**Product: pocket voice conversation toy robot**

**Who and why**
- Our customer is a toy brand that sells through large retail chains and reopens the price every year.
- It wants a palm-sized companion for children from 4 years that answers phrases, repeats speech, sings, blinks and dances on a table.

**Volume and price**
- 200,000 a year.
- Ex-works price at most US$5.50, packed, without batteries.

**What it must do**
- Drive forward and back at 0.1 m/s or more, and spin on the spot both ways at 0.5 turn/s or more, without falling.
- Stand on a surface tilted 5 degrees, whichever way it faces.
- Be understood at 1 m in a quiet room.
- Arms move at shoulder and elbow, and hold any pose while it dances.
- Two push buttons for its functions; each takes a 30 N thumb.
- 8 hours of mixed play on one set of batteries.

**Limits**
- At most 95 mm high, 55 mm deep and 75 mm wide with the arms hanging.
- At most 75 g with batteries.
- Takes a 1 mm carrying cord.

**Use and safety**
- Indoors, on smooth tables and floors.
- Survives 30 N pressed down on its head, and drops from 0.85 m.
- EN 71-1 and IEC 62115. Ordinary shop batteries, reached only with a tool; the fastener stays with the toy. Batteries put in backwards do no harm.

**Our shop**
- A general toy works with assembly lines and its own toolroom. Regular suppliers cover plastics, rubber, turned and pressed metal, castings, springs, textiles, printing and electronics.

## Design

## What the dance and the child ask for

The toy must steer, so left and right need separate control. At 64 g it weighs 0.63 N, and driving loads are tiny: 0.06 N to climb 5 degrees and 0.03 N to start. The child sets the hard loads: 30 N on the head, a thumb on the buttons, a drop of 0.064 × 9.81 × 0.85 = 0.53 J, and fingers that force wheels and arms.

## Main choices

| Choice | Taken | Alternative | Why it loses |
|---|---|---|---|
| Drive | two motors, one per wheel | one motor with a swinging gear | can't drive straight and spin, each in both directions |
| Supply | one AAA cell | two AAA cells | 64 + 11 = 75 g, the whole limit before the second cradle |
| Cell position | upright in the back | across the body | cell, contacts and walls take about 51 mm; with 22 mm of arms that leaves 2 mm of the 75 mm |
| Arms | posed by hand | motor at each shoulder | peak current rises from 1.15 to 1.95 A on one AAA cell, and the price rises |
| Head | one piece with the body | turning neck | another joint to drop, with wires through it |

The cell stands behind the gearbox and reaches from z = 14.7 to 59 mm, up into the head. Board, loudspeaker and eyes fill the head. The shells part in one plane through wheels, shoulders and ears, so headband, board, gearbox and arms are laid in from behind.

## Wheels, gears and not falling over

The motors turn at 8,000 rpm on 1.5 V. Three stages of 9:33 teeth give 49.3:1, or 162 rpm. On 22 mm tyres that is 0.19 m/s. The controller measures the cell's voltage and pulses the motors down to 0.12 m/s, which they still reach unloaded on 1.0 V. Stages of 8:34 would give 0.12 m/s on a fresh cell, but less than 0.1 m/s below about 1.25 V, well before it is empty. Two stages of 9:33, pulsed down likewise, would have 0.06 × 13.4 × 0.79 × 2 / 11 = 0.12 N rated at both tyres, little more than the 0.09 N needed.

- **Torque:** 0.06 mN m × 49.3 × 0.7 = 2.1 mN m rated at each wheel, or 0.38 N at both tyres. The need is about 0.09 N. Grip on half the weight is about 0.6 × 0.31 = 0.19 N, so the tyres slip before the motors labour.
- **Gears:** module 0.3, with centres 6.3 mm apart, stacked above the axle. All four cluster gears are alike, which saves a mould. At stall the last stage carries 8.6 / 4.95 = 1.7 N on its teeth, so it is 2.9 mm wide against 1.5 mm for the others.
- **Axle:** 1.5 mm steel. With 15 N on each wheel, 3.5 mm outside the outer seat's middle, it sees 52 N mm / 0.33 mm³ = 160 MPa. A 1 mm axle would see over 500 MPa.
- **Third support:** a 4.5 mm roller behind. The robot leans back 9 degrees onto it, which puts the weight about midway between wheels and roller.

The tail lifts at an estimated 0.2 g of braking. The controller therefore ramps each start and stop over 0.3 s (0.4 m/s², 0.04 g) and rests before it reverses. It spins at two thirds of wheel speed: 0.08 / 0.0188 / 2π = 0.68 turn/s, with the roller skidding.

## Arms that stay where they are put

Each arm has a shoulder swing, an outward hinge of 0 to 80 degrees and an elbow of 0 to 90 degrees. Silicone O-rings supply the friction. In hinge and elbow, a 0.8 mm cord squeezed by 0.15 mm grips a 2 mm steel pin with an estimated 4 mN m. An arm of about 1.5 g with its weight 13 mm out needs 0.2 mN m. Moulded faces stop hinge and elbow.

## Ears, eyes and voice

Each ear button pushes a side-acting switch on the main board through a rubber pad. The button travels 1.1 mm; 0.15 mm is free and the switch takes 0.25 mm. The pad's 0.7 mm at 6 N/mm gives the switch 4.2 N. A rib of the front shell takes the rest of the thumb.

Two LEDs feed a clear light guide whose tubes end in the visor's ring-shaped eyes. A 20 mm loudspeaker, driven with 0.15 W, faces 14 holes in the back of the head. The microphone sits in a rubber sleeve behind a chest slot.

## One cell, safely

The motors run straight from the cell; a converter makes 3.3 V for the rest. Two stalled motors and the converter draw 0.8 + 0.35 = 1.15 A, too much for a small 0.5 A slide switch. So the switch feeds only the converter, and the motor driver opens its bridges when 3.3 V is gone.

The plus contact lies 0.5 mm behind two shoulders 4.2 mm apart. The cell's pip (3.8 mm at most) reaches it; the flat end of a reversed cell can't. The door hooks in below and has a captive M2 screw in a brass nut.

## Pieces and how they are made

At 200,000 a year moulds pay quickly, and moulding puts seats, stops and bosses into pieces that are needed anyway.

| Pieces | Material | Process | What it asks of the shape |
|---|---|---|---|
| Shells, door, gearbox halves, buttons, caps, wheels, visor, rim, headband | ABS | injection moulding | even walls, 0.7 degrees draft, 4 degrees at shut-offs; slides at shoulders and ears |
| Knuckles, upper arms, forearms | impact-modified PA6 | injection moulding | forearms cored out from the inner side |
| Light guide | PS | injection moulding | polished cores |
| Motor pinions, cluster gears | PA6 | injection moulding | large gears' gates sunk in pits |
| Output gears, roller | acetal | injection moulding | the same; acetal runs well on nylon |
| Tyres | TPE | injection moulding | 17.7 mm bore stretched over 18 mm |
| Microphone sleeve | silicone | rubber moulding | small lip |
| Pins, pegs | C10C steel | cold heading | straight shanks, knurled where they are pressed in, with a head on the pegs only |
| Half axles | 23MnB4 steel | cold heading | upset collar |
| Cell contacts | brass C260 | stamping | flat blanks, one bend |
| Cell spring | spring steel | coiling | closed ends |
| Two boards | FR4 | etched and populated | main board's switches at its edge |

Motors, gear pins, loudspeaker, microphone, switches, plugs, O-rings, ear pads, door nut, ribbon and screws are bought.

## Wires, assembly and repair

Six wire pairs run to four plugs on the main board. No two plugs are alike, so none can be swapped. No wire crosses a moving joint.

1. Build arms, motors with pinions, gear pins with cluster gears, and axles with gears and wheels.
2. Lay the motors in the front gearbox half, roll the shafts into mesh one at a time, grease and close with two screws.
3. Fit face, eyes and microphone in the front shell, then headband, board, gearbox and arms.
4. Fit nut, contacts, ribbon, roller and loudspeaker in the rear shell, plug in the leads and close the back with four screws.
5. Fit the door. The owner puts in the cell.

For repair, slack in the leads lets the back lift 30 mm before its plugs are pulled.

## Check against the brief

- **Size:** met; 85 × 50 mm of 95 × 55, and about 65 of 75 mm wide with the arms hanging. They rest about 4 degrees outward, against the fenders.
- **Mass:** met, 64 of 75 g with the cell.
- **Speed and spin:** met by calculation, 0.12 m/s and 0.68 turn/s against 0.1 and 0.5. At (33/9)³ = 49.3:1 a fresh cell could give 0.187 m/s, and the motors are pulsed down. Speed falls with the voltage, but 1.0 V still gives 0.187 / 1.5 = 0.12 m/s unloaded. The 0.09 N load takes off 0.187 × 0.014 / 0.25 = 0.01 m/s, so 0.1 m/s lasts to about 0.11 × 1.5 / 0.187 = 0.9 V. The motor driver's voltage drop has still to be added.
- **Not falling in the dance:** to be tested; 0.04 g against an estimated 0.2 g. It depends on the controller's ramps.
- **5 degree tilt:** to be tested. The worst direction for tipping is diagonal, between a wheel and the roller, at an estimated 8 degrees. There is no brake, so gear drag must keep it from rolling, and the 9:33 gears leave about a third less of it than 8:34 would. It has to hold 0.06 × 11 / 2 = 0.3 mN m at each wheel; if it can't, the axles need friction rings.
- **Heard at 1 m:** to be tested.
- **Arms hold their pose:** to be tested; about 20 times the needed friction in hinge and elbow.
- **30 N thumb:** to be tested at the rib; the switch is protected.
- **8 hours:** missed without rests, and to be tested with them. From about 1 Ah the mean draw may be 0.12 A, while driving and talking take 0.4 A. Without rests that is 1 / 0.4 = 2.5 hours. Listening alone takes 15 mA at 3.3 V, about 0.04 A from the cell, so the controller must shut down motors, voice and eyes for (0.4 − 0.12) / (0.4 − 0.04) = 78% of play. The buyer must say whether mixed play may rest that much; if not, motors and amplifier must draw less.
- **Cord:** met, 1.5 mm free under the headband's bridge for a 1 mm cord.
- **30 N on the head, 0.85 m drop:** to be tested; the axle is at 160 MPa.
- **Tool access, captive screw, reversed cell:** met in the layout. The screw's 2 mm thread stays behind the door's 1.7 mm hole, and a reversed cell stops 0.5 mm short of the plus contact. EN 71-1 and IEC 62115 tests remain.
- **Price:** not costed; pieces, assembly and packing must be priced against US$5.50 before release. One cell, hand-posed arms, a fixed head and common gears serve it.

Two weak spots stay open. There is no slip clutch, so an estimated 5 N forced on a tyre damages the last gear stage; it needs a clutch between output gear and axle, which isn't in the model yet. Without encoders the moves are timed, so the heading drifts; how far it may is a question for the buyer.

A third is an arm that snaps. In ABS the elbow yields at an estimated 23 N sideways on the fingertips, less than a hand can give, and a snapped arm bares broken edges and a steel peg. The upper arm's 2.5 mm neck at the hinge is weaker still when a raised arm is pushed backward. So knuckles, upper arms and forearms are moulded in impact-modified nylon, which bends where ABS snaps; both places have to be tested, and thickened if they break.

design.py (build123d, millimetres) builds the pieces and their assembly, and ends with product, the parts list, where each made piece names the folder of its shop programs. Its other words: bodies: what moves as one, the first standing still; joins: how the copies of a body hold; joints: a tree, each at 0 in the pose drawn; flexible: thin and springy; stops: copies that meet at the end of a range; couples: gears, screws, belts and cables; followers: pushed along until they touch; rolls: how it runs on the floor; cables: drawn only; order: each copy with the way it comes from, and how far; show: about six seconds of the product at work; along: threaded on before the wire is fixed; bends: pressed aside as the other moves; yearly: how many are made in a year; spec: the ratings, loads, sizes and flows of such a product; drives: what moves each axis. Part 1 of 3:

FILE: design.py
"""Pocket voice robot: a two-wheeled talking toy with hand-posed arms.

It is drawn upright: the face looks to -y, the robot's left is +x, and the shells part in the plane y = 0.
Set on the floor, it leans back about its axle onto the tail roller.
"""
import math
from functools import cache

from build123d import *


FRONT, REAR = -1, 1
LEFT, RIGHT = 1, -1
BOTH = (LEFT, RIGHT)
WALL, RIB = 1.5, 1.0
DRAFT = 0.7  # degrees, on faces that run along the pull
SLOPE = math.tan(math.radians(DRAFT))
SHUT = math.tan(math.radians(4))  # at windows in the seam, where the mould's halves shut on each other
VESTIGE, GATE_PIT_D = 0.5, 0.9  # the most that a gate leaves standing, and the pit that it is sunk in on a face that runs
FLAT_WALL = 0.9  # the flats on the head are this much of a wall thick
SEAM, CEMENT = 0.1, 0.05  # a side, between mouldings that lie against each other dry, and cemented
PLAY = 0.1  # of what turns: at each end, and a side in the arms; across, on the shafts of gears, wheels and roller
KNURLED, SQUEEZE = 0.02, 0.15  # interference over a shaft before it is knurled, and of a rubber seat
LEAD, BORE_LEAD = 0.3, 0.2  # lead-ins: their length, and how much a small bore opens a side
LEAN = 9  # degrees; it brings the weight to the middle between wheels and roller
REACH = 28  # from the seam to beyond either shell
ON_BASE = (Align.CENTER, Align.CENTER, Align.MIN)

# Head, moulded in one with the body
HEAD_Z, HEAD_R, HEAD_H = 62, 23.8, 22  # centre, radius in plan, half height
RIM_LINE = [(0, 73.5), (6.5, 73.1), (12.3, 71.6), (17.5, 68.3), (20.3, 63.8), (21, 59.3), (19.7, 53.7), (16, 49.3), (10.5, 46.9), (5.5, 46.3), (0, 46.2)]
VISOR_LINE = [(0, 71.2), (6.5, 70.9), (12.2, 69.6), (16.6, 66.7), (18.9, 62.8), (19.4, 59), (18.2, 54), (14.9, 50.3), (10.5, 48.6), (6.5, 48.4), (3.8, 49), (1.7, 50.2), (0, 50.8)]
FACE_DEPTH, RIM_RISE, VISOR_RISE, VISOR_GAP = 0.55, 0.65, 0.5, 0.12  # recess in the face; rim and visor above the head; between the two
FACE_APEX = (0, 12, 60)  # the edges of rim and visor lean toward this point
PEG_D = 1.2
RIM_PEGS = [(0, 72.2), (0, 48.6)]
VISOR_PEGS = [(12.5, 67), (-12.5, 67), (9.5, 51.3), (-9.5, 51.3)]
EYE_X, EYE_Z, EYE_R, EYE_STROKE, EYE_GAP = 9.7, 59.6, 5.8, 1.3, 1.0
GUIDE_Y, GUIDE_T, GUIDE_SIZE = -14.2, 1.2, (10.4, 13.4)  # the bridge between the light guide's tubes
EYE_BOARD_Y, EYE_BOARD_SIZE, EYE_SCREW_PITCH = -7, (25, 13.4), 8.6
INLET_Y, INLET_R, INLET_T, FUNNEL_DEPTH = EYE_BOARD_Y - 1.1, 1.6, 0.9, 7  # each tube narrows to an inlet 0.5 before its LED
EYE_SCREWS = [(0, EYE_Z + k * EYE_SCREW_PITCH / 2) for k in BOTH]
EYE_LEADS = [(-4.4, EYE_Z - 4.4), (-6.6, EYE_Z - 4.4)]

# Headband and ears
BAND_Z, BAND_R, BAND_SEAT, BAND_W, BAND_SPAN = 59.5, 25.5, 23.9, 11, 44  # centre of its arc, radii, width, degrees each way
PANEL_Y, PANEL_SPAN = 7.2, 28  # the band widens to the rear round the switch
STRAP_L, STRAP_W, STRAP_BRIDGE, STRAP_FLOOR = 8.8, 2.8, 2, 82
GATE_FLAT = BAND_Z + BAND_SEAT - VESTIGE  # the rear shell's gate stands on a flat under the band's panel
EAR_X, EAR_Z, EAR_TILT = 21.9, 72.2, 22  # middle of the surround's face
EAR_SEAT, EAR_SEAT_TILT = 21.3, 29  # the flat on the head under it
EAR_CROWN_R, EAR_FACE_R, EAR_FOOT_R, EAR_FOOT = 6.6, 8.1, 10.4, 4.4
EAR_NECK_R, EAR_FLANGE_R, EAR_FLANGE_DROP, EAR_DEPTH = 6, 6.8, 1.2, 6.1  # the depth is from the face
BUTTON_R, BUTTON_RIM, BUTTON_RISE = 4.7, 0.7, 0.5  # its rim lies under the face, its dome stands over it
DISH_R, DISH_DEPTH, DISH_DROP = (5.5, 3.9), 1.1, 1.4  # the dish runs out below the button
BUTTON_FLANGE_R, BUTTON_PLAY = 5.6, 0.15

# Body: height, half width, depth to the front, depth to the back, fullness of the front (2 is an ellipse)
BODY_ROWS = [(6.3, 17.6, 11.8, 19.8, 2.5), (7.6, 19.8, 14.4, 22.2, 2.5), (9.6, 21.2, 16.2, 23.6, 2.5), (12.3, 22.2, 17.2, 24.6, 2.5), (16, 22.7, 17.8, 25.2, 2.5),
             (20.5, 22.8, 18.1, 25.4, 2.7), (25.5, 22.5, 18, 25.3, 2.9), (30.5, 21.7, 17.4, 24.8, 3), (35.5, 20.7, 16.1, 23.8, 3),
             (40.5, 19.6, 14.1, 22.6, 2.9), (45, 18.2, 11.4, 21.4, 2.7), (49, 16.2, 8.6, 20.3, 2.5), (53, 13, 6, 19, 2.3)]
BACK_FULLNESS = 2.9
FLOOR_Z, FLOOR_T = 7.3, 1.3
BIB_RISE, BIB_LOW, BIB_SIDE = 0.3, 21.9, (24, 31.5)  # the chest stands proud above an arc
FENDER_LINE = [(16.3, 15.3), (18.6, 14.7), (21.2, 13.4), (23.3, 11.5), (24.7, 8.3), (25.4, 4), (25.6, 0)]  # x, radius
FENDER_NOSE = [(15.7, 13), (16.4, 14.4), (17.6, 15), (19, 14.6)]  # its edge rounds over into the belly
FENDER_AXIS_Z, FENDER_Z, FENDER_T, WELL_X = 13.3, 10.3, 1.2, 16.1
SHOULDER_Z, SHOULDER_X, SHOULDER_R, SHOULDER_FLARE = 40.3, 21.6, 5.8, 17
SOCKET_X, SOCKET_WALL, NECK_D = 20.6, 2.3, 5  # the knuckle's bearing in the seam
SLOTS = [(41.4, 9.5), (38.5, 6.3), (35.5, 9.5)]  # height, length
SLOT_W, SLOT_DEPTH, SOUND_HOLE_L = 1.3, 1.7, 2
HEART_TOP, HEART_PITCH, HEART_D, HEART_DEPTH = 31.3, (2.05, 1.7), 1.2, 0.45
HEART = [(-2, -1, 1, 2), (-2, -1, 0, 1, 2), (-2, -1, 0, 1, 2), (-1, 0, 1), (-1, 0, 1)]
LIP_IN, LIP_H, LIP_RUNS = 0.8, 1, [(50.5, 61), (28, 33.5)]

# Screws
SCREW_D, SCREW_HEAD, PILOT_D, CLEAR_D, PILOT_DEPTH = 1.7, 3.2, 1.35, 1.9, 6
BOSS_D, WELL_D, TUBE_D, SCREW_SEAT = 3.8, 3.6, 5.5, 1.5
BODY_SCREW, HEAD_SCREW = (11.8, 22.4), (18.2, 58)
SHELL_SCREWS = [(hand * x, z) for x, z in (BODY_SCREW, HEAD_SCREW) for hand in BOTH]

# Arms
HINGE_X, KNUCKLE_R, SLOT_FLOOR = 24.4, 4.4, 2.6  # SLOT_FLOOR: from the pin to the bottom of the knuckle's slot
KNUCKLE_FLANGE_R = 4
RING_CORD, RING_GROOVE = 1, 1.2  # an O-ring holds the shoulder's swing
PIN_CORD, POCKET_DEPTH = 0.8, 0.9  # in hinge and elbow an O-ring is pressed into the eye, under its face, and grips the pin with about 4 mN m
ARM_EYE_T, ARM_PIN_D, ARM_PIN_L, ARM_PIN_Y = 2.5, 2, 7.9, 4.2  # the pin's front end lies so far from the middle
UPPER_L, UPPER_W, UPPER_OFFSET, ELBOW_R, TONGUE_T = 9.2, 5.2, 1.7, 2.7, 2.6
ELBOW_DISC_D, ELBOW_DISC_T = 4.4, 0.7
ELBOW_W = UPPER_W + 2 * ELBOW_DISC_T
PEG_L, PEG_HEAD, PEG_SUNK = 5.9, (2.6, 0.5), 0.1  # the elbow's steel peg goes in from the inner disc
HINGE_RANGE, ELBOW_RANGE = 80, 90
POSE = {LEFT: (70, 35, 68), RIGHT: (26, 10, 88)}  # degrees: swing forward, hinge outward, elbow
GAUNTLET = [(3, 2.7, 3.3), (5, 3.1, 3.6), (8, 3.7, 4.1), (11, 4.1, 4.3), (13.5, 3.8, 4.2), (14.9, 3, 4), (15.5, 2, 3.7)]  # from the elbow, outward, half width
PALM_X, ARM_WALL, CUFF_T = -2.2, 1.1, 2.2
GUARD_LINE, GUARD_W, GUARD_GROOVE = [(2.5, 5.2), (4, 6.2), (5, 8.9), (5.2, 10.8), (4.6, 12.8), (3.2, 13.8)], 3.2, 8.9  # the plate on the forearm's back
GUARD_FLARE = 15  # degrees, of its flanks
FINGER_R, FINGER_BEND, FINGER_X = 1.25, 3.8, 0.5
FINGERS = [(-2.3, 32), (0, 48), (2.3, 40)]  # across, degrees of curl

# Wheels
WHEEL_D, TYRE_X, TYRE_W = 22, 18.8, 2.6
AXLE_Z = WHEEL_D / 2
RIM_R, FLANGE_R, HUB_D = 9, 9.9, 4.6
CAP_LINE = [(8.4, 3), (6.3, 3.8), (5.9, 4.2), (3.2, 4.8), (0, 5)]  # radius, height over the tyre's middle
AXLE_D, AXLE_IN, AXLE_L, AXLE_COLLAR, HUB_FLOOR = 1.5, 6.9, 14.5, (2.4, 0.6), 0.9  # the gear stops on the collar, the wheel on its floor
ROLLER_Y, ROLLER_D, ROLLER_W, ROLLER_PIN = 20, 4.5, 1.9, (1.5, 6)
ROLLER_GATE = 1.5  # from its axis, in one flank
ROLLER_Z = AXLE_Z + (ROLLER_D / 2 - AXLE_Z + ROLLER_Y * math.sin(math.radians(LEAN))) / math.cos(math.radians(LEAN))
FORK_GAP, FORK_W, FORK_R, ROLLER_ROOF = 2.8, 7, 1.65, ROLLER_Z + ROLLER_D / 2 + 0.3

# Gearbox: two mirror-image trains of three spur stages
MODULE, PINION_TEETH, GEAR_TEETH, SHIFT, BACKLASH = 0.3, 9, 33, 0.3, (0.025, 0.075)  # off the teeth of pinion and gear
STAGE = GEAR_TEETH / PINION_TEETH
CENTRES = MODULE * (PINION_TEETH + GEAR_TEETH) / 2
SECOND_Z, FIRST_Z, MOTOR_Z = (AXLE_Z + k * CENTRES for k in (1, 2, 3))
GEAR_W, CLUSTER_L, CLUSTER_HUB, GEAR_PIN_D = 1.5, 6.4, 2.8, 1
GEAR_GATE = 2.5  # from the axis, in the large gears' inner faces
FIRST_X, SECOND_X, OUTPUT_X = 0.6, 5.4, 8.6  # inner face of each gear
OUTPUT_SETBACK = 0.3  # from the end of its pinion, so that the axle's collar seats before the output gear's teeth reach the pin's rib
OUTPUT_W = SECOND_X + CLUSTER_L - OUTPUT_SETBACK - OUTPUT_X  # the last stage is about twice as wide, for a child who turns the wheels
FIRST_PIN_L, SECOND_PIN_L = 16, 26
PINION_X, PINION_L, PINION_FLOOR = VESTIGE + PLAY / 2, 2.7, 0.6  # the two gates' vestiges clear each other; the motor's shaft stops on the floor
MOTOR_X, MOTOR_D, MOTOR_FLATS, MOTOR_L, MOTOR_SHAFT, MOTOR_BOSS, MOTOR_TAB_Y = 4.3, 10, 8, 12, 1, 3.6, 3
MOTOR_PLAY = 0.05  # round the motor's boss and at the end of its can; small, since it sets the mesh
CASE_Y, CASE_X, CASE_TOP, CASE_WALL, CASE_RIB = 6.6, 15.9, 35.5, 1.1, 1.2
CASE_FILLET, RIB_FILLET = CASE_WALL / 2, 0.3  # between its walls, and at the roots of ribs; outside, above the body's floor, the first is one wall more
CASE_MOTOR_X, CASE_STEP_Z = MOTOR_X + MOTOR_L + PLAY + CASE_WALL, MOTOR_Z - MOTOR_FLATS / 2 - MOTOR_PLAY - CASE_WALL
COLLAR_X = CASE_X - CASE_WALL - 2 * PLAY - AXLE_COLLAR[1]
CASE_SCREWS = [(0, 11), (0, CASE_TOP + 1.7)]
CASE_BELLY, BULGE_Z, BULGE_X, BULGE_R = 5.8, 3.1, (6.7, 8.4), 3  # raised middle; underside, flank and corner of the bulges

# Cell bay for an IEC LR03 (AAA) cell, 10.5 x 44.5 at most
CELL_D, CELL_L, CELL_Y = 10.3, 44.3, 13.1
BAY_R, BAY_Z, CONTACT_T, CONTACT_W, CONTACT_SLOT = 5.4, 11.5, 0.3, 12, 0.4
CONTACT_TOP, CONTACT_WING, CONTACT_FOOT, TAB_X, TAB_W, TAB_TIP = 4, -1, -3, 4.2, 1.8, -6.2  # from the cell's axis
SPRING_D, SPRING_WIRE, SPRING_FITTED = 4.2, 0.4, 2.9
CELL_Z = BAY_Z + CONTACT_T + SPRING_FITTED
BAY_TOP = CELL_Z + CELL_L + CONTACT_T
POLARITY_GAP, POLARITY_RISE = 4.2, 0.5  # shoulders under the plus contact admit only the pip (3.8 at most, 0.8 high at least); a reversed cell stays dead
SHOULDERS_Z, RAMP_Y, RAMP_ANGLE, RAMP_TOP = CELL_Z + CELL_L - POLARITY_RISE, 16.4, 20, 60.4  # a ramp leads the cell in under them
PLUS_W, PLUS_FOOT, PLUS_TIP = 5.2, -3.7, -8.2  # the plus contact, from the cell's axis
FLARE_Y, FLARE_ANGLE, FLARE_R, FLARE_L = 2.4, 30, 0.5, 2.2  # its end is bent away from the pip
MARK_Z, MARK_SIZE = (20, 47), (3.6, 0.8, 0.1)  # minus and plus, sunk in the cradle
RIBBON_Z, RIBBON_W, RIBBON_T, RIBBON_GLUED, RIBBON_LAP = 54.5, 5, 0.1, 4.5, 135  # it lifts the cell out; its free end lies so many degrees over it
DOOR_W, DOOR_Z, DOOR_TOP, DOOR_T, DOOR_EAR_R, DOOR_LEDGE = 16.6, 10.4, 62, 1.3, 3.3, 1.2
DOOR_SCREW_Z, DOOR_SEAT_Y, DOOR_BOSS_Y, DOOR_HOLE = 64.3, 21.7, 20.6, 1.7  # the screw's thread is driven through the hole once, and stays behind it
NAIL_D, NAIL_Y = 4, 21.5  # a nail notch over the door, in which the vestige of the door's gate stands free
NAIL_Z = DOOR_SCREW_Z + DOOR_EAR_R + PLAY + VESTIGE - NAIL_D / 2
DOOR_SCREW_D, DOOR_SCREW_L, WAIST_D, WAIST_L = 2, 6, 1.5, 3.8
NUT_D, NUT_H, NUT_Y = 3, 3, DOOR_BOSS_Y - (DOOR_SCREW_L - WAIST_L) - 0.2  # a heat-set nut in a blind boss, sunk so that the thread runs free above it
DOOR_TONGUE_W, DOOR_TONGUE_Y, DOOR_TONGUE_L = 5, 21.5, 1.2
DOOR_RIB_Z, DOOR_RIB_Y = (17, 23), 24.6

# Electrics
BOARD_T, BOARD_Y, BOARD_Z = 1, -1, 65  # thickness, front face, height of its origin
BOARD_LINE = [(7.5, 80.3), (10.8, 77.5), (11.6, 75.2), (13.3, 73.4), (13.3, 66.5), (15.2, 63.5), (15.2, 48.6)]
BOARD_SCREWS, BOARD_HOLE = [(hand * 6.5, 71) for hand in BOTH], 2
DOWEL_Z, DOWEL_D, NOTCH_D = 51.5, 1.5, 1.6  # two dowels of the front shell stand in notches in its edges
SOCKET_Z, SOCKETS = 52, {"cell": (10.9, 2), "motors": (4, 4), "front": (-4, 4), "speaker": (-10.9, 2)}  # x, ways; no two are alike, so the leads can't be swapped
POWER_SOCKETS = ("cell", "motors")  # JST ACH, 2 A; the others are JST SH, 1 mm pitch
POWER_PITCH, POWER_SOCKET, POWER_PLUG = 1.2, (3, 4.3, 1.4), (1.8, 3.6, 1.1)  # width beyond the outer pins' span, length, height
SWITCH_ANGLE, SWITCH_R, SWITCH_SIZE, SWITCH_LEVER, SWITCH_TRAVEL = 18, 18.8, (8.6, 4.5, 4.4), (2, 6, 1.5), 2
SWITCH_PINS, SWITCH_LEGS = (-2, 0, 2), (-4.1, 4.1)
KEY_X, KEY_Z, KEY_SIZE, KEY_TIP, KEY_TRAVEL = 11.3, 69.8, (4.7, 3.5, 1.65), 2.75, 0.25
KEY_GAP, EAR_TRAVEL = 0.15, 1.1  # an ear button runs free, clicks its switch at about 0.8, and lands on a rib of the front shell
PAD_D, PAD_H, PAD_Z = 3, 2, 70.2  # its rubber pad, about 6 N/mm, takes up the rest: the switch gets 5 N at most
PAD_X = KEY_X + KEY_TIP + KEY_GAP + PAD_H
SPEAKER_Y, SPEAKER_Z, SPEAKER_CLAMP_X = 8.2, 70.8, 11.7
SPEAKER_D, SPEAKER_H, SPEAKER_RIM, SPEAKER_RIM_H, SPEAKER_TRAY, SPEAKER_FLOOR, SPEAKER_CUP = 20, 4, 1.6, 0.5, 2, 14.6, 10
SPEAKER_BOSS_Y = SPEAKER_Y - 2 * SPEAKER_RIM_H + 0.15  # the bosses end under the rim, so that the washers clamp it
GRILLE_Z, GRILLE_PITCH, GRILLE_D, GRILLE_ROWS = 70.4, (2.7, 2.35), 1.6, (5, 4, 3, 2)
WIRE_D = 0.6  # 28 AWG from the cell, 30 AWG elsewhere
MIC_X, MIC_Z, MIC_Y, SLEEVE_D, SLEEVE_LIP = 3, SLOTS[0][0], -10.6, 7.8, 0.6
ELECTRET_MIC_D = 6  # diameter of the can
ELECTRET_MIC_H = 2.7  # height of the can, without terminals and cloth (0.2)
ELECTRET_MIC_FELT = 4.4  # diameter of the dust cloth
ELECTRET_MIC_PORT = 0.8  # sound hole under the cloth
ELECTRET_MIC_PITCH = 2.2  # between the terminals
ELECTRET_MIC_PAD = 1.3  # solder pad
ELECTRET_MIC_PAD_T = 0.2  # how far the solder stands out behind
ELECTRET_MIC_PIN_D = 0.4  # pin diameter (a capsule without pins: within the solder)
ELECTRET_MIC_PIN_L = 0.2  # how far the pins stand out behind (without pins: the solder's height)


# ---------------------------------------------------------------- planes, places and small solids

def plane_y(y):
    """A sketch plane across y whose own x and y are the robot's x and z; it faces the front."""
    return Plane.XZ.offset(-y)


def along_x(hand, x, z):
    """The place of a round piece on one side: its z points outward, its x up."""
    return Plane((hand * x, 0, z), x_dir=(0, 0, 1), z_dir=(hand, 0, 0)).location


def along_y(x, y, z, way=REAR):
    """The place of a piece whose z points to the rear or the front, and whose y points up."""
    return Plane((x, y, z), x_dir=(-way, 0, 0), z_dir=(0, way, 0)).location


def ear_plane(hand, depth=0.0):
    """Square to an ear's axis, so far under its face; z points outward, x to the rear."""
    t = math.radians(EAR_TILT)
    return Plane((hand * EAR_X, 0, EAR_Z), x_dir=(0, 1, 0), z_dir=(hand * math.cos(t), 0, math.sin(t))).offset(-depth)


def ear_tube(hand, outer, inner, drop=0.0):
    """A body that runs level from the button's rim into the head, between two circles (radius, depth) that lean as the ear does."""
    t = math.radians(EAR_TILT)
    with BuildPart() as tube:
        for r, depth in (outer, inner):
            with BuildSketch(ear_plane(hand, depth)):
                with Locations((0, hand * ((depth - BUTTON_RIM) * math.tan(t) - drop))):
                    Circle(r)
        loft(ruled=True)
    return tube.part


def switch_place(radius=SWITCH_R):
    """On the board's rear face, with y along the power lever."""
    return along_y(0, BOARD_Y + BOARD_T, BAND_Z) * Rot(0, 0, -SWITCH_ANGLE) * Pos(0, radius, 0)


def key_place(hand):
    """On the board's rear face, with y toward an ear button."""
    return along_y(hand * KEY_X, BOARD_Y + BOARD_T, KEY_Z) * Rot(0, 0, hand * 90)


def arm_places(hand):
    """Knuckle, upper arm and forearm of one side. Each is drawn hanging, with +x outward."""
    swing, out, bend = POSE[hand]
    knuckle = Pos(hand * HINGE_X, 0, SHOULDER_Z) * Rot(-swing, 0, 0) * Rot(0, 0, 90 - 90 * hand)
    upper = knuckle * Rot(0, -out, 0)
    return knuckle, upper, upper * Pos(UPPER_OFFSET, 0, -UPPER_L) * Rot(-hand * bend, 0, 0)


def drafted(point, normal, side, slope=SLOPE):
    """The plane through a point, leaning toward one shell's pull by the draft."""
    return Plane(point, z_dir=Vector(normal).normalized() + Vector(0, side * slope, 0))


def shut_off(window, plane):
    """What cuts a window, as far as a leaning plane just outside the wall."""
    return window.split(plane, Keep.BOTTOM)


def ear_seat(hand, side, lift=0.0, slope=SLOPE):
    t = math.radians(EAR_SEAT_TILT)
    normal = Vector(hand * math.cos(t), 0, math.sin(t))
    return drafted(Vector(0, 0, HEAD_Z) + normal * (EAR_SEAT + lift), normal, side, slope)


def head_y(x, z, grow=0.0):
    """How far the head's surface lies from the seam."""
    return math.sqrt((HEAD_R + grow) ** 2 * (1 - ((z - HEAD_Z) / (HEAD_H + grow)) ** 2) - x * x)


def chest_y(x, z):
    """Where the front of the chest lies."""
    low, high = next((a, b) for a, b in zip(BODY_ROWS, BODY_ROWS[1:]) if b[0] >= z)
    half, deep, n = (low[i] + (high[i] - low[i]) * (z - low[0]) / (high[0] - low[0]) for i in (1, 2, 4))
    return -(deep + BIB_RISE) * (1 - abs(x / half) ** n) ** (1 / n)


def post(x, z, d, tip, root, slope=SLOPE):
    """A round post or core pin along y: d across at its tip, and wider toward its root."""
    length, at = abs(root - tip), Plane((x, tip, z), z_dir=(0, root - tip, 0))
    return Solid.make_cone(d / 2, d / 2 + slope * length, length, at) if slope else Solid.make_cylinder(d / 2, length, at)


def pilot(x, z, mouth, way, depth=PILOT_DEPTH):
    """The hole for a thread-forming screw, with its lead-in."""
    return post(x, z, PILOT_D - SLOPE * depth, mouth + way * depth, mouth) + post(x, z, PILOT_D, mouth + way * 0.4, mouth - way * 0.1, 0.6)


def rib(x0, x1, z0, z1, tip, root, slope=SLOPE, lead=0.0):
    """A rib or a core along y: as given at its tip, and wider toward its root. lead: a chamfer along both flanks."""
    start = [(tip, -lead, 0), (tip + math.copysign(lead, root - tip), 0, slope * lead)] if lead else [(tip, 0, 0)]
    grow = slope * abs(root - tip)
    with BuildPart() as bar:
        for y, grow_x, grow_z in (*start, (root, grow, grow)):
            with BuildSketch(plane_y(y)):
                with Locations(((x0 + x1) / 2, (z0 + z1) / 2)):
                    Rectangle(abs(x1 - x0) + 2 * grow_x, abs(z1 - z0) + 2 * grow_z)
        loft(ruled=True)
    return bar.part


def slab_x(points, width):
    """An outline (y, z), drawn out along x to both sides."""
    with BuildPart() as slab:
        with BuildSketch(Plane.YZ):
            with BuildLine():
                Polyline(*points, close=True)
            make_face()
        extrude(amount=width / 2, both=True)
    return slab.part


def rod_x(x0, x1, z, d):
    return Solid.make_cylinder(d / 2, abs(x1 - x0), Plane((min(x0, x1), 0, z), x_dir=(0, 0, 1), z_dir=(1, 0, 0)))


def turned(points, place=Location()):
    """A round body from its outline, (radius, height), closed along the axis."""
    with BuildPart() as body:
        with BuildSketch(Plane.XZ):
            with BuildLine():
                Polyline(*[(0, points[0][1])] * bool(points[0][0]), *points, *[(0, points[-1][1])] * bool(points[-1][0]), close=True)
            make_face()
        revolve(axis=Axis.Z)
    return place * body.part


# ---------------------------------------------------------------- the skin

@cache
def ball(side, grow):
    """One half of the head."""
    with BuildPart() as head:
        with BuildSketch(Plane.XZ):
            with Locations((0, HEAD_Z)):
                Ellipse(HEAD_R + grow, HEAD_H + grow)
            split(bisect_by=Plane.YZ, keep=Keep.TOP if side == REAR else Keep.BOTTOM)
        revolve(axis=Axis.Z, revolution_arc=180)
    return head.part


@cache
def trunk(side, grow):
    """One half of the body, lofted through its rows."""
    rows = [(r[0], r[1], r[2], r[4]) if side == FRONT else (r[0], r[1], r[3], min(BACK_FULLNESS, r[4] + 0.4 * (r[0] < SHOULDER_Z))) for r in BODY_ROWS]
    lean = 0.02  # draft at the seam
    with BuildPart() as body:
        for k, row in enumerate(rows):
            below, above, n = rows[max(k - 1, 0)], rows[min(k + 1, len(rows) - 1)], row[3]
            half, deep = (row[i] + grow * math.hypot(1, (above[i] - below[i]) / (above[0] - below[0])) for i in (1, 2))
            turns = [math.radians(a) for a in range(15, 180, 15)]
            radii = [(abs(math.cos(t)) ** n + math.sin(t) ** n) ** (-1 / n) for t in turns]
            points = [((half - lean * deep * r * math.sin(t)) * r * math.cos(t), side * deep * r * math.sin(t)) for t, r in zip(turns, radii)]
            points = [(half + 2 * lean, -2 * side), *points, (-half - 2 * lean, -2 * side)]
            with BuildSketch(Plane.XY.offset(row[0])):
                with BuildLine():
                    Spline(*points, tangents=[(-lean, side), (-lean, -side)], tangent_scalars=[1, 1])
                    Line(points[-1], points[0])
                make_face()
        loft()
        split(bisect_by=Plane.XZ, keep=Keep.TOP if side == FRONT else Keep.BOTTOM)
    return body.part


def turned_half(axis_z, hand, side, corners, curve=()):
    """Half a round body about an axis along x, from its outline (x, radius): corners, then a curve to the axis."""
    corners, curve = ([(hand * x, axis_z + r * side) for x, r in points] for points in (corners, curve))
    with BuildPart() as half:
        with BuildSketch(Plane.XZ):
            with BuildLine():
                if curve:
                    Spline(*curve, tangents=[(Vector(curve[1]) - Vector(curve[0])).normalized(), (0, -side)], tangent_scalars=[1, 1])
                    Polyline(curve[-1], (corners[0][0], axis_z), *corners[bool(corners[0][1] == axis_z):], curve[0])
                else:
                    Polyline(*corners, (corners[-1][0], axis_z), (corners[0][0], axis_z), close=True)
            make_face()
        revolve(axis=Axis((0, 0, axis_z), (-1, 0, 0)), revolution_arc=180)
    return half.part


def fender(hand, side):
    """Half a fender. All of it, its rounded nose too, ends at its lower edge."""
    dome = turned_half(FENDER_AXIS_Z, hand, side, [(FENDER_NOSE[0][0] - 0.4, 0)], FENDER_NOSE + FENDER_LINE[2:])
    return dome.split(drafted((0, -side, FENDER_Z), (0, 0, -1), side), Keep.BOTTOM)


def fender_room(hand, side):
    """The wheel's room: a fender less its wall."""
    (root, top), (out, _) = FENDER_LINE[0], FENDER_LINE[-1]
    inner = root + 1.1
    curve = [(inner + (x - root) * (out - FENDER_T - inner) / (out - root), r * (top - FENDER_T - 0.4) / top) for x, r in FENDER_LINE]
    room = turned_half(FENDER_AXIS_Z, hand, side, [(root - 0.65, 0), (root - 0.05, FLANGE_R + 1), (inner - 0.1, FLANGE_R + 2)], curve)
    return shut_off(room, drafted((0, side * curve[0][1], FENDER_Z), (0, 0, -1), side, SHUT))


def crown(side, radius):
    """All that lies above the headband's seat."""
    axis = Axis((0, 0, BAND_Z), (0, -1, 0))
    with BuildPart() as above:
        with BuildSketch(Plane.XY.offset(BAND_Z)):
            with BuildLine():
                Polyline((radius + SLOPE, -side), (radius - REACH * SLOPE, REACH * side), (40, REACH * side), (40, -side), close=True)
            make_face()
        revolve(axis=axis, revolution_arc=2 * (BAND_SPAN + 2))
    return above.part.rotate(axis, 90 - BAND_SPAN - 2)


@cache
def face_cone(line, gap=0.0):
    """The cone through an outline on the face, grown by a gap."""
    apex, spots = Vector(FACE_APEX), []
    for x, z in [*line, *[(-x, z) for x, z in line[-2:0:-1]]]:
        k = 1 + gap / math.hypot(x, z - apex.Z)
        x, z = x * k, apex.Z + (z - apex.Z) * k
        spots.append(Vector(x, -head_y(x, z), z) - apex)
    with BuildPart() as cone:
        for y in (-3, -REACH):
            with BuildSketch(plane_y(y)):
                with BuildLine():
                    Spline(*[(p.X * (y - apex.Y) / p.Y, apex.Z + p.Z * (y - apex.Y) / p.Y) for p in spots], periodic=True)
                make_face()
        loft(ruled=True)
    return cone.part


def bib(side):
    """The chest, which stands proud of the belly above a crease."""
    x, z = BIB_SIDE
    with BuildPart() as chest:
        with BuildSketch(plane_y(REACH)):
            with BuildLine():
                ThreePointArc((-x, z), (0, BIB_LOW), (x, z))
                Polyline((x, z), (x, HEAD_Z), (-x, HEAD_Z), (-x, z))
            make_face()
        extrude(amount=2 * REACH)
        add(trunk(side, BIB_RISE), mode=Mode.INTERSECT)
    return chest.part


def head_form(side, inset):
    """Half the head, with the flats that headband and ears lie on."""
    with BuildPart() as head:
        add(ball(side, -inset))
        add(crown(side, BAND_SEAT - FLAT_WALL * inset), mode=Mode.SUBTRACT)
        for hand in BOTH:
            split(bisect_by=ear_seat(hand, side, -FLAT_WALL * inset), keep=Keep.BOTTOM)
    return head.part


def shoulder_recess(hand, out=3.0):
    return turned([(KNUCKLE_R + 0.15, out), (KNUCKLE_R + 0.15, -0.1), (1, 0)], along_x(hand, SOCKET_X, SHOULDER_Z))


@cache
def skin(side):
    """One half of the robot's outer form, solid."""
    flare = math.tan(math.radians(SHOULDER_FLARE))
    with BuildPart() as form:
        add(trunk(side, 0))
        add(bib(side))
        for hand in BOTH:
            add(fender(hand, side))
            add(turned_half(SHOULDER_Z, hand, side, [(SHOULDER_X - 8, SHOULDER_R + 8 * flare), (SHOULDER_X - 0.3, SHOULDER_R), (SHOULDER_X, SHOULDER_R - 0.3), (SHOULDER_X + 0.1, 2)]))
        add(head_form(side, 0))
        split(bisect_by=drafted((0, 0, FLOOR_Z), (0, 0, -1), side), keep=Keep.BOTTOM)
        for hand in BOTH:
            add(rib(hand * WELL_X, hand * 30, -5, FENDER_Z, -side, side * REACH), mode=Mode.SUBTRACT)  # the wheel stands free under its fender
            add(shoulder_recess(hand), mode=Mode.SUBTRACT)
    return form.part


@cache
def hollow(side):
    """The room in one shell, with all the openings that lie in the seam."""
    inner, bore, groove = SOCKET_X - SOCKET_WALL, NECK_D / 2 + PLAY, NECK_D / 2 + RING_CORD - SQUEEZE
    with BuildPart() as room:
        add(trunk(side, 0.1 - WALL))
        add(head_form(side, WALL))
        split(bisect_by=drafted((0, 0, FLOOR_Z + FLOOR_T), (0, 0, -1), side), keep=Keep.BOTTOM)
        for hand in BOTH:
            add(rib(hand * (WELL_X - RIB), hand * 30, -5, FENDER_Z + FENDER_T, -side, side * REACH), mode=Mode.SUBTRACT)  # wall of the wheel well
            add(fender_room(hand, side))
            add(turned_half(SHOULDER_Z, hand, side, [(inner - 4, KNUCKLE_R + 1.2), (inner - 0.1, KNUCKLE_FLANGE_R + 0.3), (inner, 1)]))
            add(turned_half(SHOULDER_Z, hand, side, [(inner - 1, groove), (inner + RING_GROOVE, groove), (inner + RING_GROOVE + 0.02, bore), (SHOULDER_X + 1, bore)]))
            add(shut_off(ear_tube(hand, (EAR_NECK_R + SEAM, -1), (EAR_NECK_R + SEAM, EAR_DEPTH + 1)), ear_seat(hand, side, SEAM + SHUT * EAR_NECK_R, SHUT)))
        add(rib(-WELL_X - 0.5, WELL_X + 0.5, FLOOR_Z - 1, FENDER_Z + FENDER_T + 0.5, side * (CASE_Y + SEAM), -side, SHUT))  # the gearbox hangs through the floor
        gap = STRAP_L / 2 - 0.8  # a pocket lets the strap under the band's bridge
        add(rib(-gap - RIB, gap + RIB, STRAP_FLOOR - RIB, STRAP_FLOOR + 4, -side, side * REACH), mode=Mode.SUBTRACT)
        add(rib(-gap, gap, STRAP_FLOOR, BAND_Z + BAND_R, side * STRAP_W / 2, -side, SHUT))
    return room.part


def seam_section(run, inset):
    """The outline of the head or the body in the seam, so far under the skin."""
    form = ball if run[0] > SHOULDER_Z else trunk
    return plane_y(0).to_local_coords(form(REAR, -inset).faces().filter_by(Plane.XZ)[0])


def lip(inset, tip, root):
    """The step in the seam, along cheeks and flanks."""
    with BuildPart() as step:
        for low, high in LIP_RUNS:
            with BuildSketch(plane_y(max(tip, root))):
                add(seam_section((low, high), inset))
                add(seam_section((low, high), LIP_IN + RIB), mode=Mode.SUBTRACT)
                with Locations((0, (low + high) / 2)):
                    Rectangle(2 * REACH, high - low + 4 * (LIP_IN - inset), mode=Mode.INTERSECT)
            extrude(amount=abs(root - tip), dir=(0, -1, 0))
    return step.part


def lip_pad(run):
    """The rear shell's wall is thicker behind its lip."""
    section, middle, depth = seam_section(run, LIP_IN + RIB + 0.05), sum(run) / 2, 12
    with BuildPart() as pad:
        add(rib(-REACH, REACH, run[0] - PLAY, run[1] + PLAY, -0.5, depth))
        add(loft([plane_y(-1) * section, plane_y(depth + 1) * scale(section, 0.987, about=(0, middle, 0), mode=Mode.PRIVATE)], ruled=True, mode=Mode.PRIVATE), mode=Mode.SUBTRACT)
    return pad.part


# ---------------------------------------------------------------- shells and door

@cache
def front_outside():
    with BuildPart() as form:
        add(skin(FRONT))
        add(face_cone(tuple(RIM_LINE), SEAM) - ball(FRONT, -FACE_DEPTH), mode=Mode.SUBTRACT)  # recess for rim and visor
        for hand in BOTH:  # the light guide's tubes
            add(post(hand * EYE_X, EYE_Z, 2 * EYE_R + 0.3, GUIDE_Y + 0.2, -REACH), mode=Mode.SUBTRACT)
        for x, z in RIM_PEGS + VISOR_PEGS:
            add(post(x, z, PEG_D + 2 * CEMENT, 0.9 - head_y(x, z, -WALL), -REACH, 0), mode=Mode.SUBTRACT)
        for z, length in SLOTS:
            with BuildSketch(plane_y(chest_y(0, z) + SLOT_DEPTH)):
                with Locations((0, z)):
                    SlotOverall(length, SLOT_W)
            extrude(amount=2 * SLOT_DEPTH, mode=Mode.SUBTRACT)
        with BuildSketch(plane_y(MIC_Y + 0.5)):  # the microphone's sound hole
            with Locations((MIC_X, MIC_Z)):
                RectangleRounded(SOUND_HOLE_L, SLOT_W - 0.1, 0.3)
        extrude(amount=3, mode=Mode.SUBTRACT)
        dimples = [(k * HEART_PITCH[0], HEART_TOP - row * HEART_PITCH[1]) for row, columns in enumerate(HEART) for k in columns]
        add([post(x, z, HEART_D, chest_y(x, z) + HEART_DEPTH, chest_y(x, z) - 1, 0) for x, z in dimples], mode=Mode.SUBTRACT)
    return form.part


def case_stops(side):
    """Two ribs that hold the gearbox upright."""
    x, z = BODY_SCREW
    return [rib(hand * x - RIB / 2, hand * x + RIB / 2, z + (TUBE_D + WELL_D) / 4 * (side == REAR), MOTOR_Z, side * (CASE_Y + SEAM), side * REACH) for hand in BOTH]


def ear_stop(hand):
    """The rib that an ear button's flange lands on. It runs from the board's boss, and on under the ear to the cheek."""
    (x, z), half = BOARD_SCREWS[0], 0.6
    face = ear_plane(hand, EAR_DEPTH + RIB)
    landing = drafted(face.origin + Vector(-hand * EAR_TRAVEL, -BUTTON_FLANGE_R + 0.4, 0), face.z_dir, REAR)
    with BuildPart() as stop:
        add(rib(hand * (x + PILOT_D), hand * HEAD_R, z - half, z + half, BOARD_Y - PLAY, -REACH))
        with BuildPart(mode=Mode.SUBTRACT):
            add(rib(hand * x, hand * REACH, z - 2, z + 2, -EAR_FLANGE_R - 0.4, 0))
            split(bisect_by=landing)
    return stop.part


@cache
def front_room():
    """Bosses, ribs and seats are left standing in it."""
    with BuildPart() as room:
        add(hollow(FRONT))
        add(lip(LIP_IN - SEAM, -LIP_H - PLAY, 0.5))
        for points, tip in ((SHELL_SCREWS, 0.5), (BOARD_SCREWS, BOARD_Y), (EYE_SCREWS, GUIDE_Y)):
            add([post(x, z, BOSS_D, tip, -REACH) for x, z in points], mode=Mode.SUBTRACT)
            add([pilot(x, z, min(tip, 0), FRONT) for x, z in points])
        add(case_stops(FRONT), mode=Mode.SUBTRACT)
        x, z = HEAD_SCREW
        edge = BOARD_LINE[-1][0]
        for hand in BOTH:  # ties to the cheeks, and rests with a dowel for the board's lower corners
            add(rib(hand * (x + PILOT_D), hand * (HEAD_R + 1), z - RIB / 2, z + RIB / 2, -LIP_H - 0.5, -REACH), mode=Mode.SUBTRACT)
            add(rib(hand * (edge - 2), hand * HEAD_R, DOWEL_Z - RIB / 2, DOWEL_Z + RIB / 2, BOARD_Y - PLAY - 0.01, -REACH), mode=Mode.SUBTRACT)
            add(turned([(DOWEL_D / 2 - LEAD, PLAY), (DOWEL_D / 2, PLAY + LEAD), (DOWEL_D / 2 + SLOPE * REACH, REACH)], along_y(hand * edge, 0, DOWEL_Z, FRONT)), mode=Mode.SUBTRACT)
            add(ear_stop(hand), mode=Mode.SUBTRACT)
        for z, length in SLOTS:  # floors of the chest's slots
            with BuildSketch(plane_y(chest_y(0, z) + SLOT_DEPTH + RIB)):
                with Locations((0, z)):
                    SlotOverall(length + 2 * RIB, SLOT_W + 2 * RIB)
            extrude(amount=4, mode=Mode.SUBTRACT)
        add(post(MIC_X, MIC_Z, SLEEVE_D + 2 * RIB, MIC_Y + ELECTRET_MIC_H, MIC_Y - 6), mode=Mode.SUBTRACT)
        seat = (SLEEVE_D - SQUEEZE) / 2
        add(turned([(seat, 0), (seat, ELECTRET_MIC_H - LEAD), (seat + LEAD + 0.1, ELECTRET_MIC_H + 0.1)], along_y(MIC_X, MIC_Y, MIC_Z)))
    return room.part


def make_front_shell():
    with BuildPart() as shell:
        add(front_outside())
        add(front_room(), mode=Mode.SUBTRACT)
    return shell.part


@cache
def back(depth):
    """The back of head and body, so far under the skin."""
    return ball(REAR, -depth) + trunk(REAR, -depth)


def door_prism(grow):
    """The door's outline, drawn out along y."""
    with BuildPart() as prism:
        with BuildSketch(plane_y(REACH)) as outline:
            with Locations((0, (DOOR_Z + DOOR_TOP) / 2)):
                RectangleRounded(DOOR_W + 2 * grow, DOOR_TOP - DOOR_Z + 2 * grow, 1.5 + grow)
            with Locations((0, DOOR_SCREW_Z)):
                Circle(DOOR_EAR_R + grow)
        extrude(amount=REACH - CELL_Y)
    return prism.part


def trough(radius, z0, z1):
    """The cell's cradle, or the wall round it: round to the front, and open to the rear with draft."""
    out = radius + SLOPE * (REACH - CELL_Y) * (1 if radius <= BAY_R else 2)
    with BuildPart() as cradle:
        with BuildSketch(Plane.XY.offset(z0 - 1)):
            with BuildLine():
                ThreePointArc((-radius, CELL_Y), (0, CELL_Y - radius), (radius, CELL_Y))
                Polyline((radius, CELL_Y), (out, REACH), (-out, REACH), (-radius, CELL_Y))
            make_face()
        extrude(amount=z1 - z0 + 2)
        split(bisect_by=Plane((0, CELL_Y, z0), z_dir=(0, SLOPE, 1)))
        split(bisect_by=Plane((0, CELL_Y, z1), z_dir=(0, SLOPE, -1)))
    return cradle.part


def fork_cheek(hand):
    """One cheek of the tail roller's fork, run out to the seam."""
    end, low = ROLLER_Y + FORK_R, ROLLER_Z - FORK_R
    with BuildPart() as cheek:
        with BuildSketch(Plane.YZ.offset(-FORK_W)):
            with BuildLine():
                Polyline((end, ROLLER_Z), (end, FLOOR_Z + 1), (0, FLOOR_Z + 1), (0, low - SLOPE * ROLLER_Y), (ROLLER_Y, low))
                RadiusArc((ROLLER_Y, low), (end, ROLLER_Z), -FORK_R)
            make_face()
        extrude(amount=2 * FORK_W)
        add(rib(hand * (FORK_GAP / 2 + 0.1), hand * FORK_W / 2, -5, 15, end + 0.5, -1), mode=Mode.INTERSECT)
    return cheek.part


def roller_pin_hole(reach):
    """It is blind in the right cheek, where the pin stops."""
    r, mouth = (ROLLER_PIN[0] - KNURLED) / 2, FORK_W / 2
    return turned([(r, mouth - PLAY - ROLLER_PIN[1]), (r, mouth - LEAD), (r + BORE_LEAD, mouth), (r + BORE_LEAD, reach)], Pos(0, ROLLER_Y, 0) * along_x(LEFT, 0, ROLLER_Z))


def plus_end():
    """What is cut into the bay's upper end: the ramp, the pip's channel between the shoulders, and the seat of the plus contact."""
    seat, bend, half, groove = BAY_TOP + SEAM, CELL_Y + FLARE_Y, POLARITY_GAP / 2, PLUS_W / 2 + CEMENT
    foot, ramp_end = CELL_Y + PLUS_FOOT, RAMP_Y + (RAMP_TOP - SHOULDERS_Z) / math.tan(math.radians(RAMP_ANGLE))
    flare_top = seat + (FLARE_L + 0.3) * math.sin(math.radians(FLARE_ANGLE))
    flare_end = bend + (flare_top - seat) / math.tan(math.radians(FLARE_ANGLE))
    with BuildPart() as cuts:
        add(slab_x([(RAMP_Y, SHOULDERS_Z - 1), (RAMP_Y, SHOULDERS_Z), (ramp_end, RAMP_TOP), (REACH, RAMP_TOP + 0.1), (REACH, SHOULDERS_Z - 1)], 3 * BAY_R))
        add(trough(BAY_R, BAY_Z, RAMP_TOP + 1), mode=Mode.INTERSECT)
        with BuildPart():
            with BuildSketch(Plane.XY.offset(SHOULDERS_Z - 1)):  # its mouth opens like a funnel
                side = [(half, CELL_Y - BAY_R), (half + 0.08, CELL_Y + 1.2), (groove + 0.2, RAMP_Y - 0.2), (groove + 0.4, REACH)]
                with BuildLine():
                    Polyline(*side, *[(-x, y) for x, y in side[::-1]], close=True)
                make_face()
            extrude(amount=5)
            add(slab_x([(0, SHOULDERS_Z - 1), (0, seat - SLOPE * bend), (bend, seat), (flare_end, flare_top), (DOOR_BOSS_Y, flare_top + 0.05),
                        (DOOR_BOSS_Y, DOOR_TOP + 1), (REACH, DOOR_TOP + 1), (REACH, SHOULDERS_Z - 1)], 2 * BAY_R), mode=Mode.INTERSECT)
            add(trough(BAY_R, BAY_Z, DOOR_TOP + 1), mode=Mode.INTERSECT)
        add(slab_x([(foot, seat - SEAM - CONTACT_T - 0.02), (foot, seat - SLOPE * (bend - foot)), (bend, seat), (flare_end, flare_top), (flare_end, seat - SEAM - CONTACT_T - 0.12)], 2 * groove))
        add(rib(-TAB_W / 2 - 0.15, TAB_W / 2 + 0.15, seat - 1.2, seat - SEAM + 0.01, CELL_Y - BAY_R - WALL, foot + 0.1))  # window for its tab
    return cuts.part


def polarity_marks():
    long, wide, deep = MARK_SIZE
    with BuildPart() as marks:
        with BuildSketch(plane_y(CELL_Y)):
            with Locations(*[(0, z) for z in MARK_Z]):
                Rectangle(long, wide)
            with Locations((0, MARK_Z[1])):
                Rectangle(wide, long)
        extrude(amount=BAY_R + 1)
        add(trough(BAY_R + deep, BAY_Z, BAY_TOP), mode=Mode.INTERSECT)
    return marks.part


@cache
def rear_outside():
    with BuildPart() as form:
        add(skin(REAR))
        split(bisect_by=drafted((0, 0, GATE_FLAT), (0, 0, 1), REAR), keep=Keep.BOTTOM)
        add(rib(-FORK_GAP / 2 + 0.1, FORK_GAP / 2 - 0.1, ROLLER_Z, ROLLER_ROOF, ROLLER_Y - ROLLER_D / 2, REACH), mode=Mode.SUBTRACT)  # channel over the roller
        add([fork_cheek(hand) for hand in BOTH])
        add(door_prism(PLAY) - back(DOOR_T + SEAM), mode=Mode.SUBTRACT)
        z = BAY_Z - CEMENT
        add(trough(BAY_R, z, SHOULDERS_Z), mode=Mode.SUBTRACT)
        add(plus_end(), mode=Mode.SUBTRACT)
        add(polarity_marks(), mode=Mode.SUBTRACT)
        add(rib(-CONTACT_W / 2, CONTACT_W / 2, z - 0.02, z + CONTACT_SLOT, CELL_Y + CONTACT_WING, REACH), mode=Mode.SUBTRACT)  # grooves for the minus contact, and a window for its tab
        add(rib(TAB_X - TAB_W / 2 - 0.2, TAB_X + TAB_W / 2 + 0.1, BAY_Z, z + 1.1, CELL_Y + TAB_TIP - 0.2, CELL_Y), mode=Mode.SUBTRACT)
        add(rib(-DOOR_TONGUE_W / 2 - 0.2, DOOR_TONGUE_W / 2 + 0.2, DOOR_Z - 0.12, BAY_Z + 1, DOOR_TONGUE_Y - 2, REACH), mode=Mode.SUBTRACT)
        add(post(0, DOOR_SCREW_Z, 2 * DOOR_EAR_R + 0.1, DOOR_BOSS_Y, REACH), mode=Mode.SUBTRACT)
        add(post(0, NAIL_Z, NAIL_D, NAIL_Y, REACH), mode=Mode.SUBTRACT)
        add(turned([(NUT_D / 2 - LEAD - 0.02, -NUT_H - 0.8), (NUT_D / 2 - LEAD, -NUT_H), (NUT_D / 2 - SLOPE * NUT_H, -NUT_H), (NUT_D / 2, 0), (NUT_D / 2 + BORE_LEAD, LEAD), (NUT_D / 2 + LEAD, 5)],
                   along_y(0, NUT_Y, DOOR_SCREW_Z)), mode=Mode.SUBTRACT)  # the nut's seat, with a shoulder to stop on
        for x, z in SHELL_SCREWS:
            add(post(x, z, WELL_D, SCREW_SEAT, REACH), mode=Mode.SUBTRACT)
            add(post(x, z, CLEAR_D, -1, SCREW_SEAT + 1, 0), mode=Mode.SUBTRACT)
        holes = [((k - (count - 1) / 2) * GRILLE_PITCH[0], GRILLE_Z + row * GRILLE_PITCH[1]) for row, count in enumerate(GRILLE_ROWS) for k in range(count)]
        add([post(x, z, GRILLE_D, head_y(x, z, -WALL) - 1.5, REACH) for x, z in holes], mode=Mode.SUBTRACT)
    return form.part

@cache
def rear_room():
    """Bay, tubes and seats are left standing in it."""
    with BuildPart() as room:
        add(hollow(REAR))
        add(door_prism(DOOR_LEDGE) - back(DOOR_T + SEAM + RIB + 0.05), mode=Mode.SUBTRACT)
        add(trough(BAY_R + RIB, BAY_Z - RIB - 0.1, BAY_TOP + RIB + 0.1), mode=Mode.SUBTRACT)
        add(rib(-CONTACT_W / 2 - RIB, CONTACT_W / 2 + RIB, BAY_Z - RIB + 0.1, BAY_Z + WALL, CELL_Y + CONTACT_WING - RIB, REACH), mode=Mode.SUBTRACT)  # wall behind the minus contact's grooves
        add(rib(-BAY_R - RIB - 0.3, BAY_R + RIB + 0.3, SHOULDERS_Z, RAMP_TOP + RIB, RAMP_Y + 2, REACH), mode=Mode.SUBTRACT)  # and behind the ramp
        add(rib(-FORK_GAP, FORK_GAP, ROLLER_ROOF, ROLLER_ROOF + RIB, ROLLER_Y - ROLLER_D / 2 - RIB, REACH), mode=Mode.SUBTRACT)  # roof of the roller's channel
        add(shut_off(rib(-DOOR_TONGUE_W / 2 - 0.3, DOOR_TONGUE_W / 2 + 0.3, DOOR_Z - DOOR_TONGUE_L - 0.15, DOOR_Z + 0.05, DOOR_TONGUE_Y, CELL_Y + 4),
                     drafted((0, DOOR_TONGUE_Y, DOOR_Z - PLAY), (0, 0, 1), REAR, SHUT)))  # room for the door's tongue
        add([post(x, z, TUBE_D, -0.5, REACH) for x, z in SHELL_SCREWS], mode=Mode.SUBTRACT)
        add([lip_pad(run) for run in LIP_RUNS], mode=Mode.SUBTRACT)
        x, z = HEAD_SCREW
        add([rib(hand * x, hand * REACH, z - 2.4, z + 2.4, -0.5, REACH) for hand in BOTH], mode=Mode.SUBTRACT)  # these two tubes join the cheeks
        add(case_stops(REAR), mode=Mode.SUBTRACT)
        add(post(0, DOOR_SCREW_Z, 2 * (DOOR_EAR_R + RIB + 0.1), DOOR_BOSS_Y - RIB - 0.1, REACH), mode=Mode.SUBTRACT)
        add(post(0, NAIL_Z, NAIL_D + 2 * RIB, NAIL_Y - RIB, REACH), mode=Mode.SUBTRACT)
        add(post(0, DOOR_SCREW_Z, 2 * NUT_D, NUT_Y - NUT_H - 0.8 - RIB, DOOR_BOSS_Y), mode=Mode.SUBTRACT)  # the nut's boss
        bore = SPEAKER_D - 2 * SPEAKER_RIM + 0.8  # the loudspeaker's seat ring and the two bosses of its clamp screws
        add(post(0, SPEAKER_Z, bore + 2.2 * RIB, SPEAKER_Y, REACH) - post(0, SPEAKER_Z, bore - 0.5, REACH + 1, SPEAKER_Y - 1), mode=Mode.SUBTRACT)
        add(rib(-4.7, 4.7, BAY_TOP + RIB / 2, SPEAKER_Z - bore / 2 - 0.1, CELL_Y - BAY_R + 1.5, REACH), mode=Mode.SUBTRACT)  # the ring joins the bay
        for hand in BOTH:
            add(post(hand * SPEAKER_CLAMP_X, SPEAKER_Z, BOSS_D + 0.4, SPEAKER_BOSS_Y, REACH), mode=Mode.SUBTRACT)
            add(pilot(hand * SPEAKER_CLAMP_X, SPEAKER_Z, SPEAKER_BOSS_Y, REAR))
        add(post(0, SPEAKER_Z, SPEAKER_D + 2 * SEAM, SPEAKER_Y, SPEAKER_Y - 2, 0))
        notch = (SWITCH_LEVER[0] + SWITCH_TRAVEL) / 2 + 0.3  # for the power lever
        add(Pos(0, 0, BAND_Z) * Rot(0, -SWITCH_ANGLE, 0) * rib(-notch, notch, BAND_SEAT - 3, BAND_SEAT + 1, (SWITCH_SIZE[2] + SWITCH_LEVER[2]) / 2 + 0.3, -1, SHUT))
        nose, heel = Vector(0, CASE_Y + SEAM, FLOOR_Z - 0.3), Vector(0, ROLLER_Y - FORK_R, ROLLER_Z - FORK_R)  # the fork slopes down from the gearbox's opening
        add(shut_off(rib(-FORK_W / 2 - 0.5, FORK_W / 2 + 0.5, heel.Z - 0.5, FLOOR_Z, ROLLER_Y + FORK_R, -1, SHUT), Plane(nose, z_dir=Vector(1, 0, 0).cross(heel - nose))))
    return room.part


def rear_lip():
    return lip(LIP_IN, -LIP_H, 0.5)


def make_rear_shell():
    with BuildPart() as shell:
        add(rear_outside())
        add(rear_room(), mode=Mode.SUBTRACT)
        add(rear_lip())
        add(roller_pin_hole(FORK_W), mode=Mode.SUBTRACT)
    return shell.part


def make_battery_door():
    with BuildPart() as door:
        add(ball(REAR, 0))
        add(trunk(REAR, 0))
        add(bib(REAR))
        add(door_prism(0), mode=Mode.INTERSECT)
        add(back(DOOR_T), mode=Mode.SUBTRACT)
        add(post(0, DOOR_SCREW_Z, 2 * DOOR_EAR_R - 0.2, DOOR_BOSS_Y, HEAD_R - 0.8, 0))
        add(post(0, DOOR_SCREW_Z, 4.3, DOOR_SEAT_Y, REACH, 0), mode=Mode.SUBTRACT)
        add(turned([(DOOR_HOLE / 2, -2), (DOOR_HOLE / 2, -LEAD), (DOOR_HOLE / 2 + BORE_LEAD, 0)], along_y(0, DOOR_SEAT_Y, DOOR_SCREW_Z)), mode=Mode.SUBTRACT)
        add(rib(-RIB / 2, RIB / 2, *DOOR_RIB_Z, CELL_Y + BAY_R, DOOR_RIB_Y))  # it keeps the cell's lower end on the spring
        back_y, root = DOOR_TONGUE_Y - SEAM, DOOR_Z + PLAY
        with BuildSketch(Plane.YZ):  # the tongue hooks behind the shell's lower edge
            with BuildLine():
                Polyline((back_y + 1.7, root), (back_y, root), (back_y, DOOR_Z - DOOR_TONGUE_L + 0.3), (back_y - 0.3, DOOR_Z - DOOR_TONGUE_L),
                         (back_y - DOOR_T, DOOR_Z - DOOR_TONGUE_L), (back_y - DOOR_T, root + 1.2), (back_y + 1.7, root + 1.2), close=True)
            make_face()
        extrude(amount=DOOR_TONGUE_W / 2, both=True)
    return door.part


# ---------------------------------------------------------------- face and headband

def pegs(points):
    return [post(x, z, PEG_D, 0.2 - head_y(x, z, -WALL), -head_y(x, z), 0) for x, z in points]


def make_visor_rim():
    with BuildPart() as rim:
        add(ball(FRONT, RIM_RISE))
        add(face_cone(tuple(RIM_LINE)), mode=Mode.INTERSECT)
        add(ball(FRONT, CEMENT - FACE_DEPTH), mode=Mode.SUBTRACT)
        add(face_cone(tuple(VISOR_LINE)), mode=Mode.SUBTRACT)
        add(pegs(RIM_PEGS))
    return rim.part


def eye_arcs(gap=0.0):
    """Four arcs an eye, through which the light comes."""
    with BuildSketch() as arcs:
        with Locations(*[(hand * EYE_X, EYE_Z) for hand in BOTH]):
            Circle(EYE_R - gap)
            Circle(EYE_R - EYE_STROKE + gap, mode=Mode.SUBTRACT)
            Rectangle(EYE_GAP + 2 * gap, 2 * EYE_R + 1, mode=Mode.SUBTRACT)
            Rectangle(2 * EYE_R + 1, EYE_GAP + 2 * gap, mode=Mode.SUBTRACT)
    return arcs.sketch


def make_visor():
    with BuildPart() as visor:
        add(ball(FRONT, VISOR_RISE))
        add(face_cone(tuple(VISOR_LINE), -VISOR_GAP), mode=Mode.INTERSECT)
        add(ball(FRONT, CEMENT - FACE_DEPTH), mode=Mode.SUBTRACT)
        with BuildSketch(plane_y(0)):
            add(eye_arcs())
        extrude(amount=REACH, mode=Mode.SUBTRACT)
        add(pegs(VISOR_PEGS))
    return visor.part


def funnel_room(hand, grow=0.0):
    """The inside of one tube of the light guide: its point parts the LED's light and sends it out along the wall."""
    bore, tip = EYE_R - EYE_STROKE + 0.04 + grow, HEAD_R + INLET_Y + 2
    return turned([(0.2 + grow, INLET_T - grow), (bore, FUNNEL_DEPTH - grow), (bore + 0.01 * (tip - FUNNEL_DEPTH), tip)], along_y(hand * EYE_X, INLET_Y, EYE_Z, FRONT))


def make_light_guide():
    """Two funnels on a bridge carry the light from the LEDs into tubes, whose frosted ends stand in the visor's arcs."""
    knee, tip = INLET_Y - GUIDE_Y - GUIDE_T / 4, HEAD_R + INLET_Y + 1
    with BuildPart() as guide:
        for hand in BOTH:
            add(turned([(INLET_R, 0), (EYE_R - 0.04, knee), (EYE_R - 0.15, tip)], along_y(hand * EYE_X, INLET_Y, EYE_Z, FRONT)))
        with BuildSketch(plane_y(GUIDE_Y + GUIDE_T)):
            with Locations((0, EYE_Z)):
                RectangleRounded(*GUIDE_SIZE, 2)
        extrude(amount=GUIDE_T)
        add([funnel_room(hand) for hand in BOTH], mode=Mode.SUBTRACT)
        add(ball(FRONT, VISOR_RISE - 0.05), mode=Mode.INTERSECT)
        with BuildPart(mode=Mode.SUBTRACT):  # notches for the visor's webs
            with BuildSketch(plane_y(0)):
                with Locations(*[(hand * EYE_X, EYE_Z) for hand in BOTH]):
                    Rectangle(EYE_GAP + 2 * SEAM, 2 * EYE_R + 1)
                    Rectangle(2 * EYE_R + 1, EYE_GAP + 2 * SEAM)
            extrude(amount=REACH)
            add(ball(FRONT, -FACE_DEPTH - PLAY), mode=Mode.SUBTRACT)
        add([post(x, z, BOSS_D + 0.1, EYE_BOARD_Y, GUIDE_Y + 0.5) for x, z in EYE_SCREWS])
        add([post(x, z, CLEAR_D, GUIDE_Y - 1, EYE_BOARD_Y + 1) for x, z in EYE_SCREWS], mode=Mode.SUBTRACT)
    return guide.part


def band_arc(rear, span):
    """The band's crowned section, swept over the head."""
    axis, front, under = Axis((0, 0, BAND_Z), (0, -1, 0)), -BAND_W / 2, BAND_SEAT + SEAM
    with BuildPart() as arc:
        with BuildSketch(Plane.XY.offset(BAND_Z)) as section:
            with BuildLine():
                Polyline((BAND_R - 0.4, front), (under - front * SLOPE, front), (under, 0), (under + rear * SLOPE, rear), (BAND_R - 0.4 * (rear / front) ** 2, rear))
                ThreePointArc((BAND_R - 0.4, front), (BAND_R, 0), (BAND_R - 0.4 * (rear / front) ** 2, rear))
            make_face()
            fillet(section.vertices().filter_by(lambda v: v.X > under + 0.5), 0.45)
        revolve(axis=axis, revolution_arc=2 * span)
    return arc.part.rotate(axis, 90 - span)
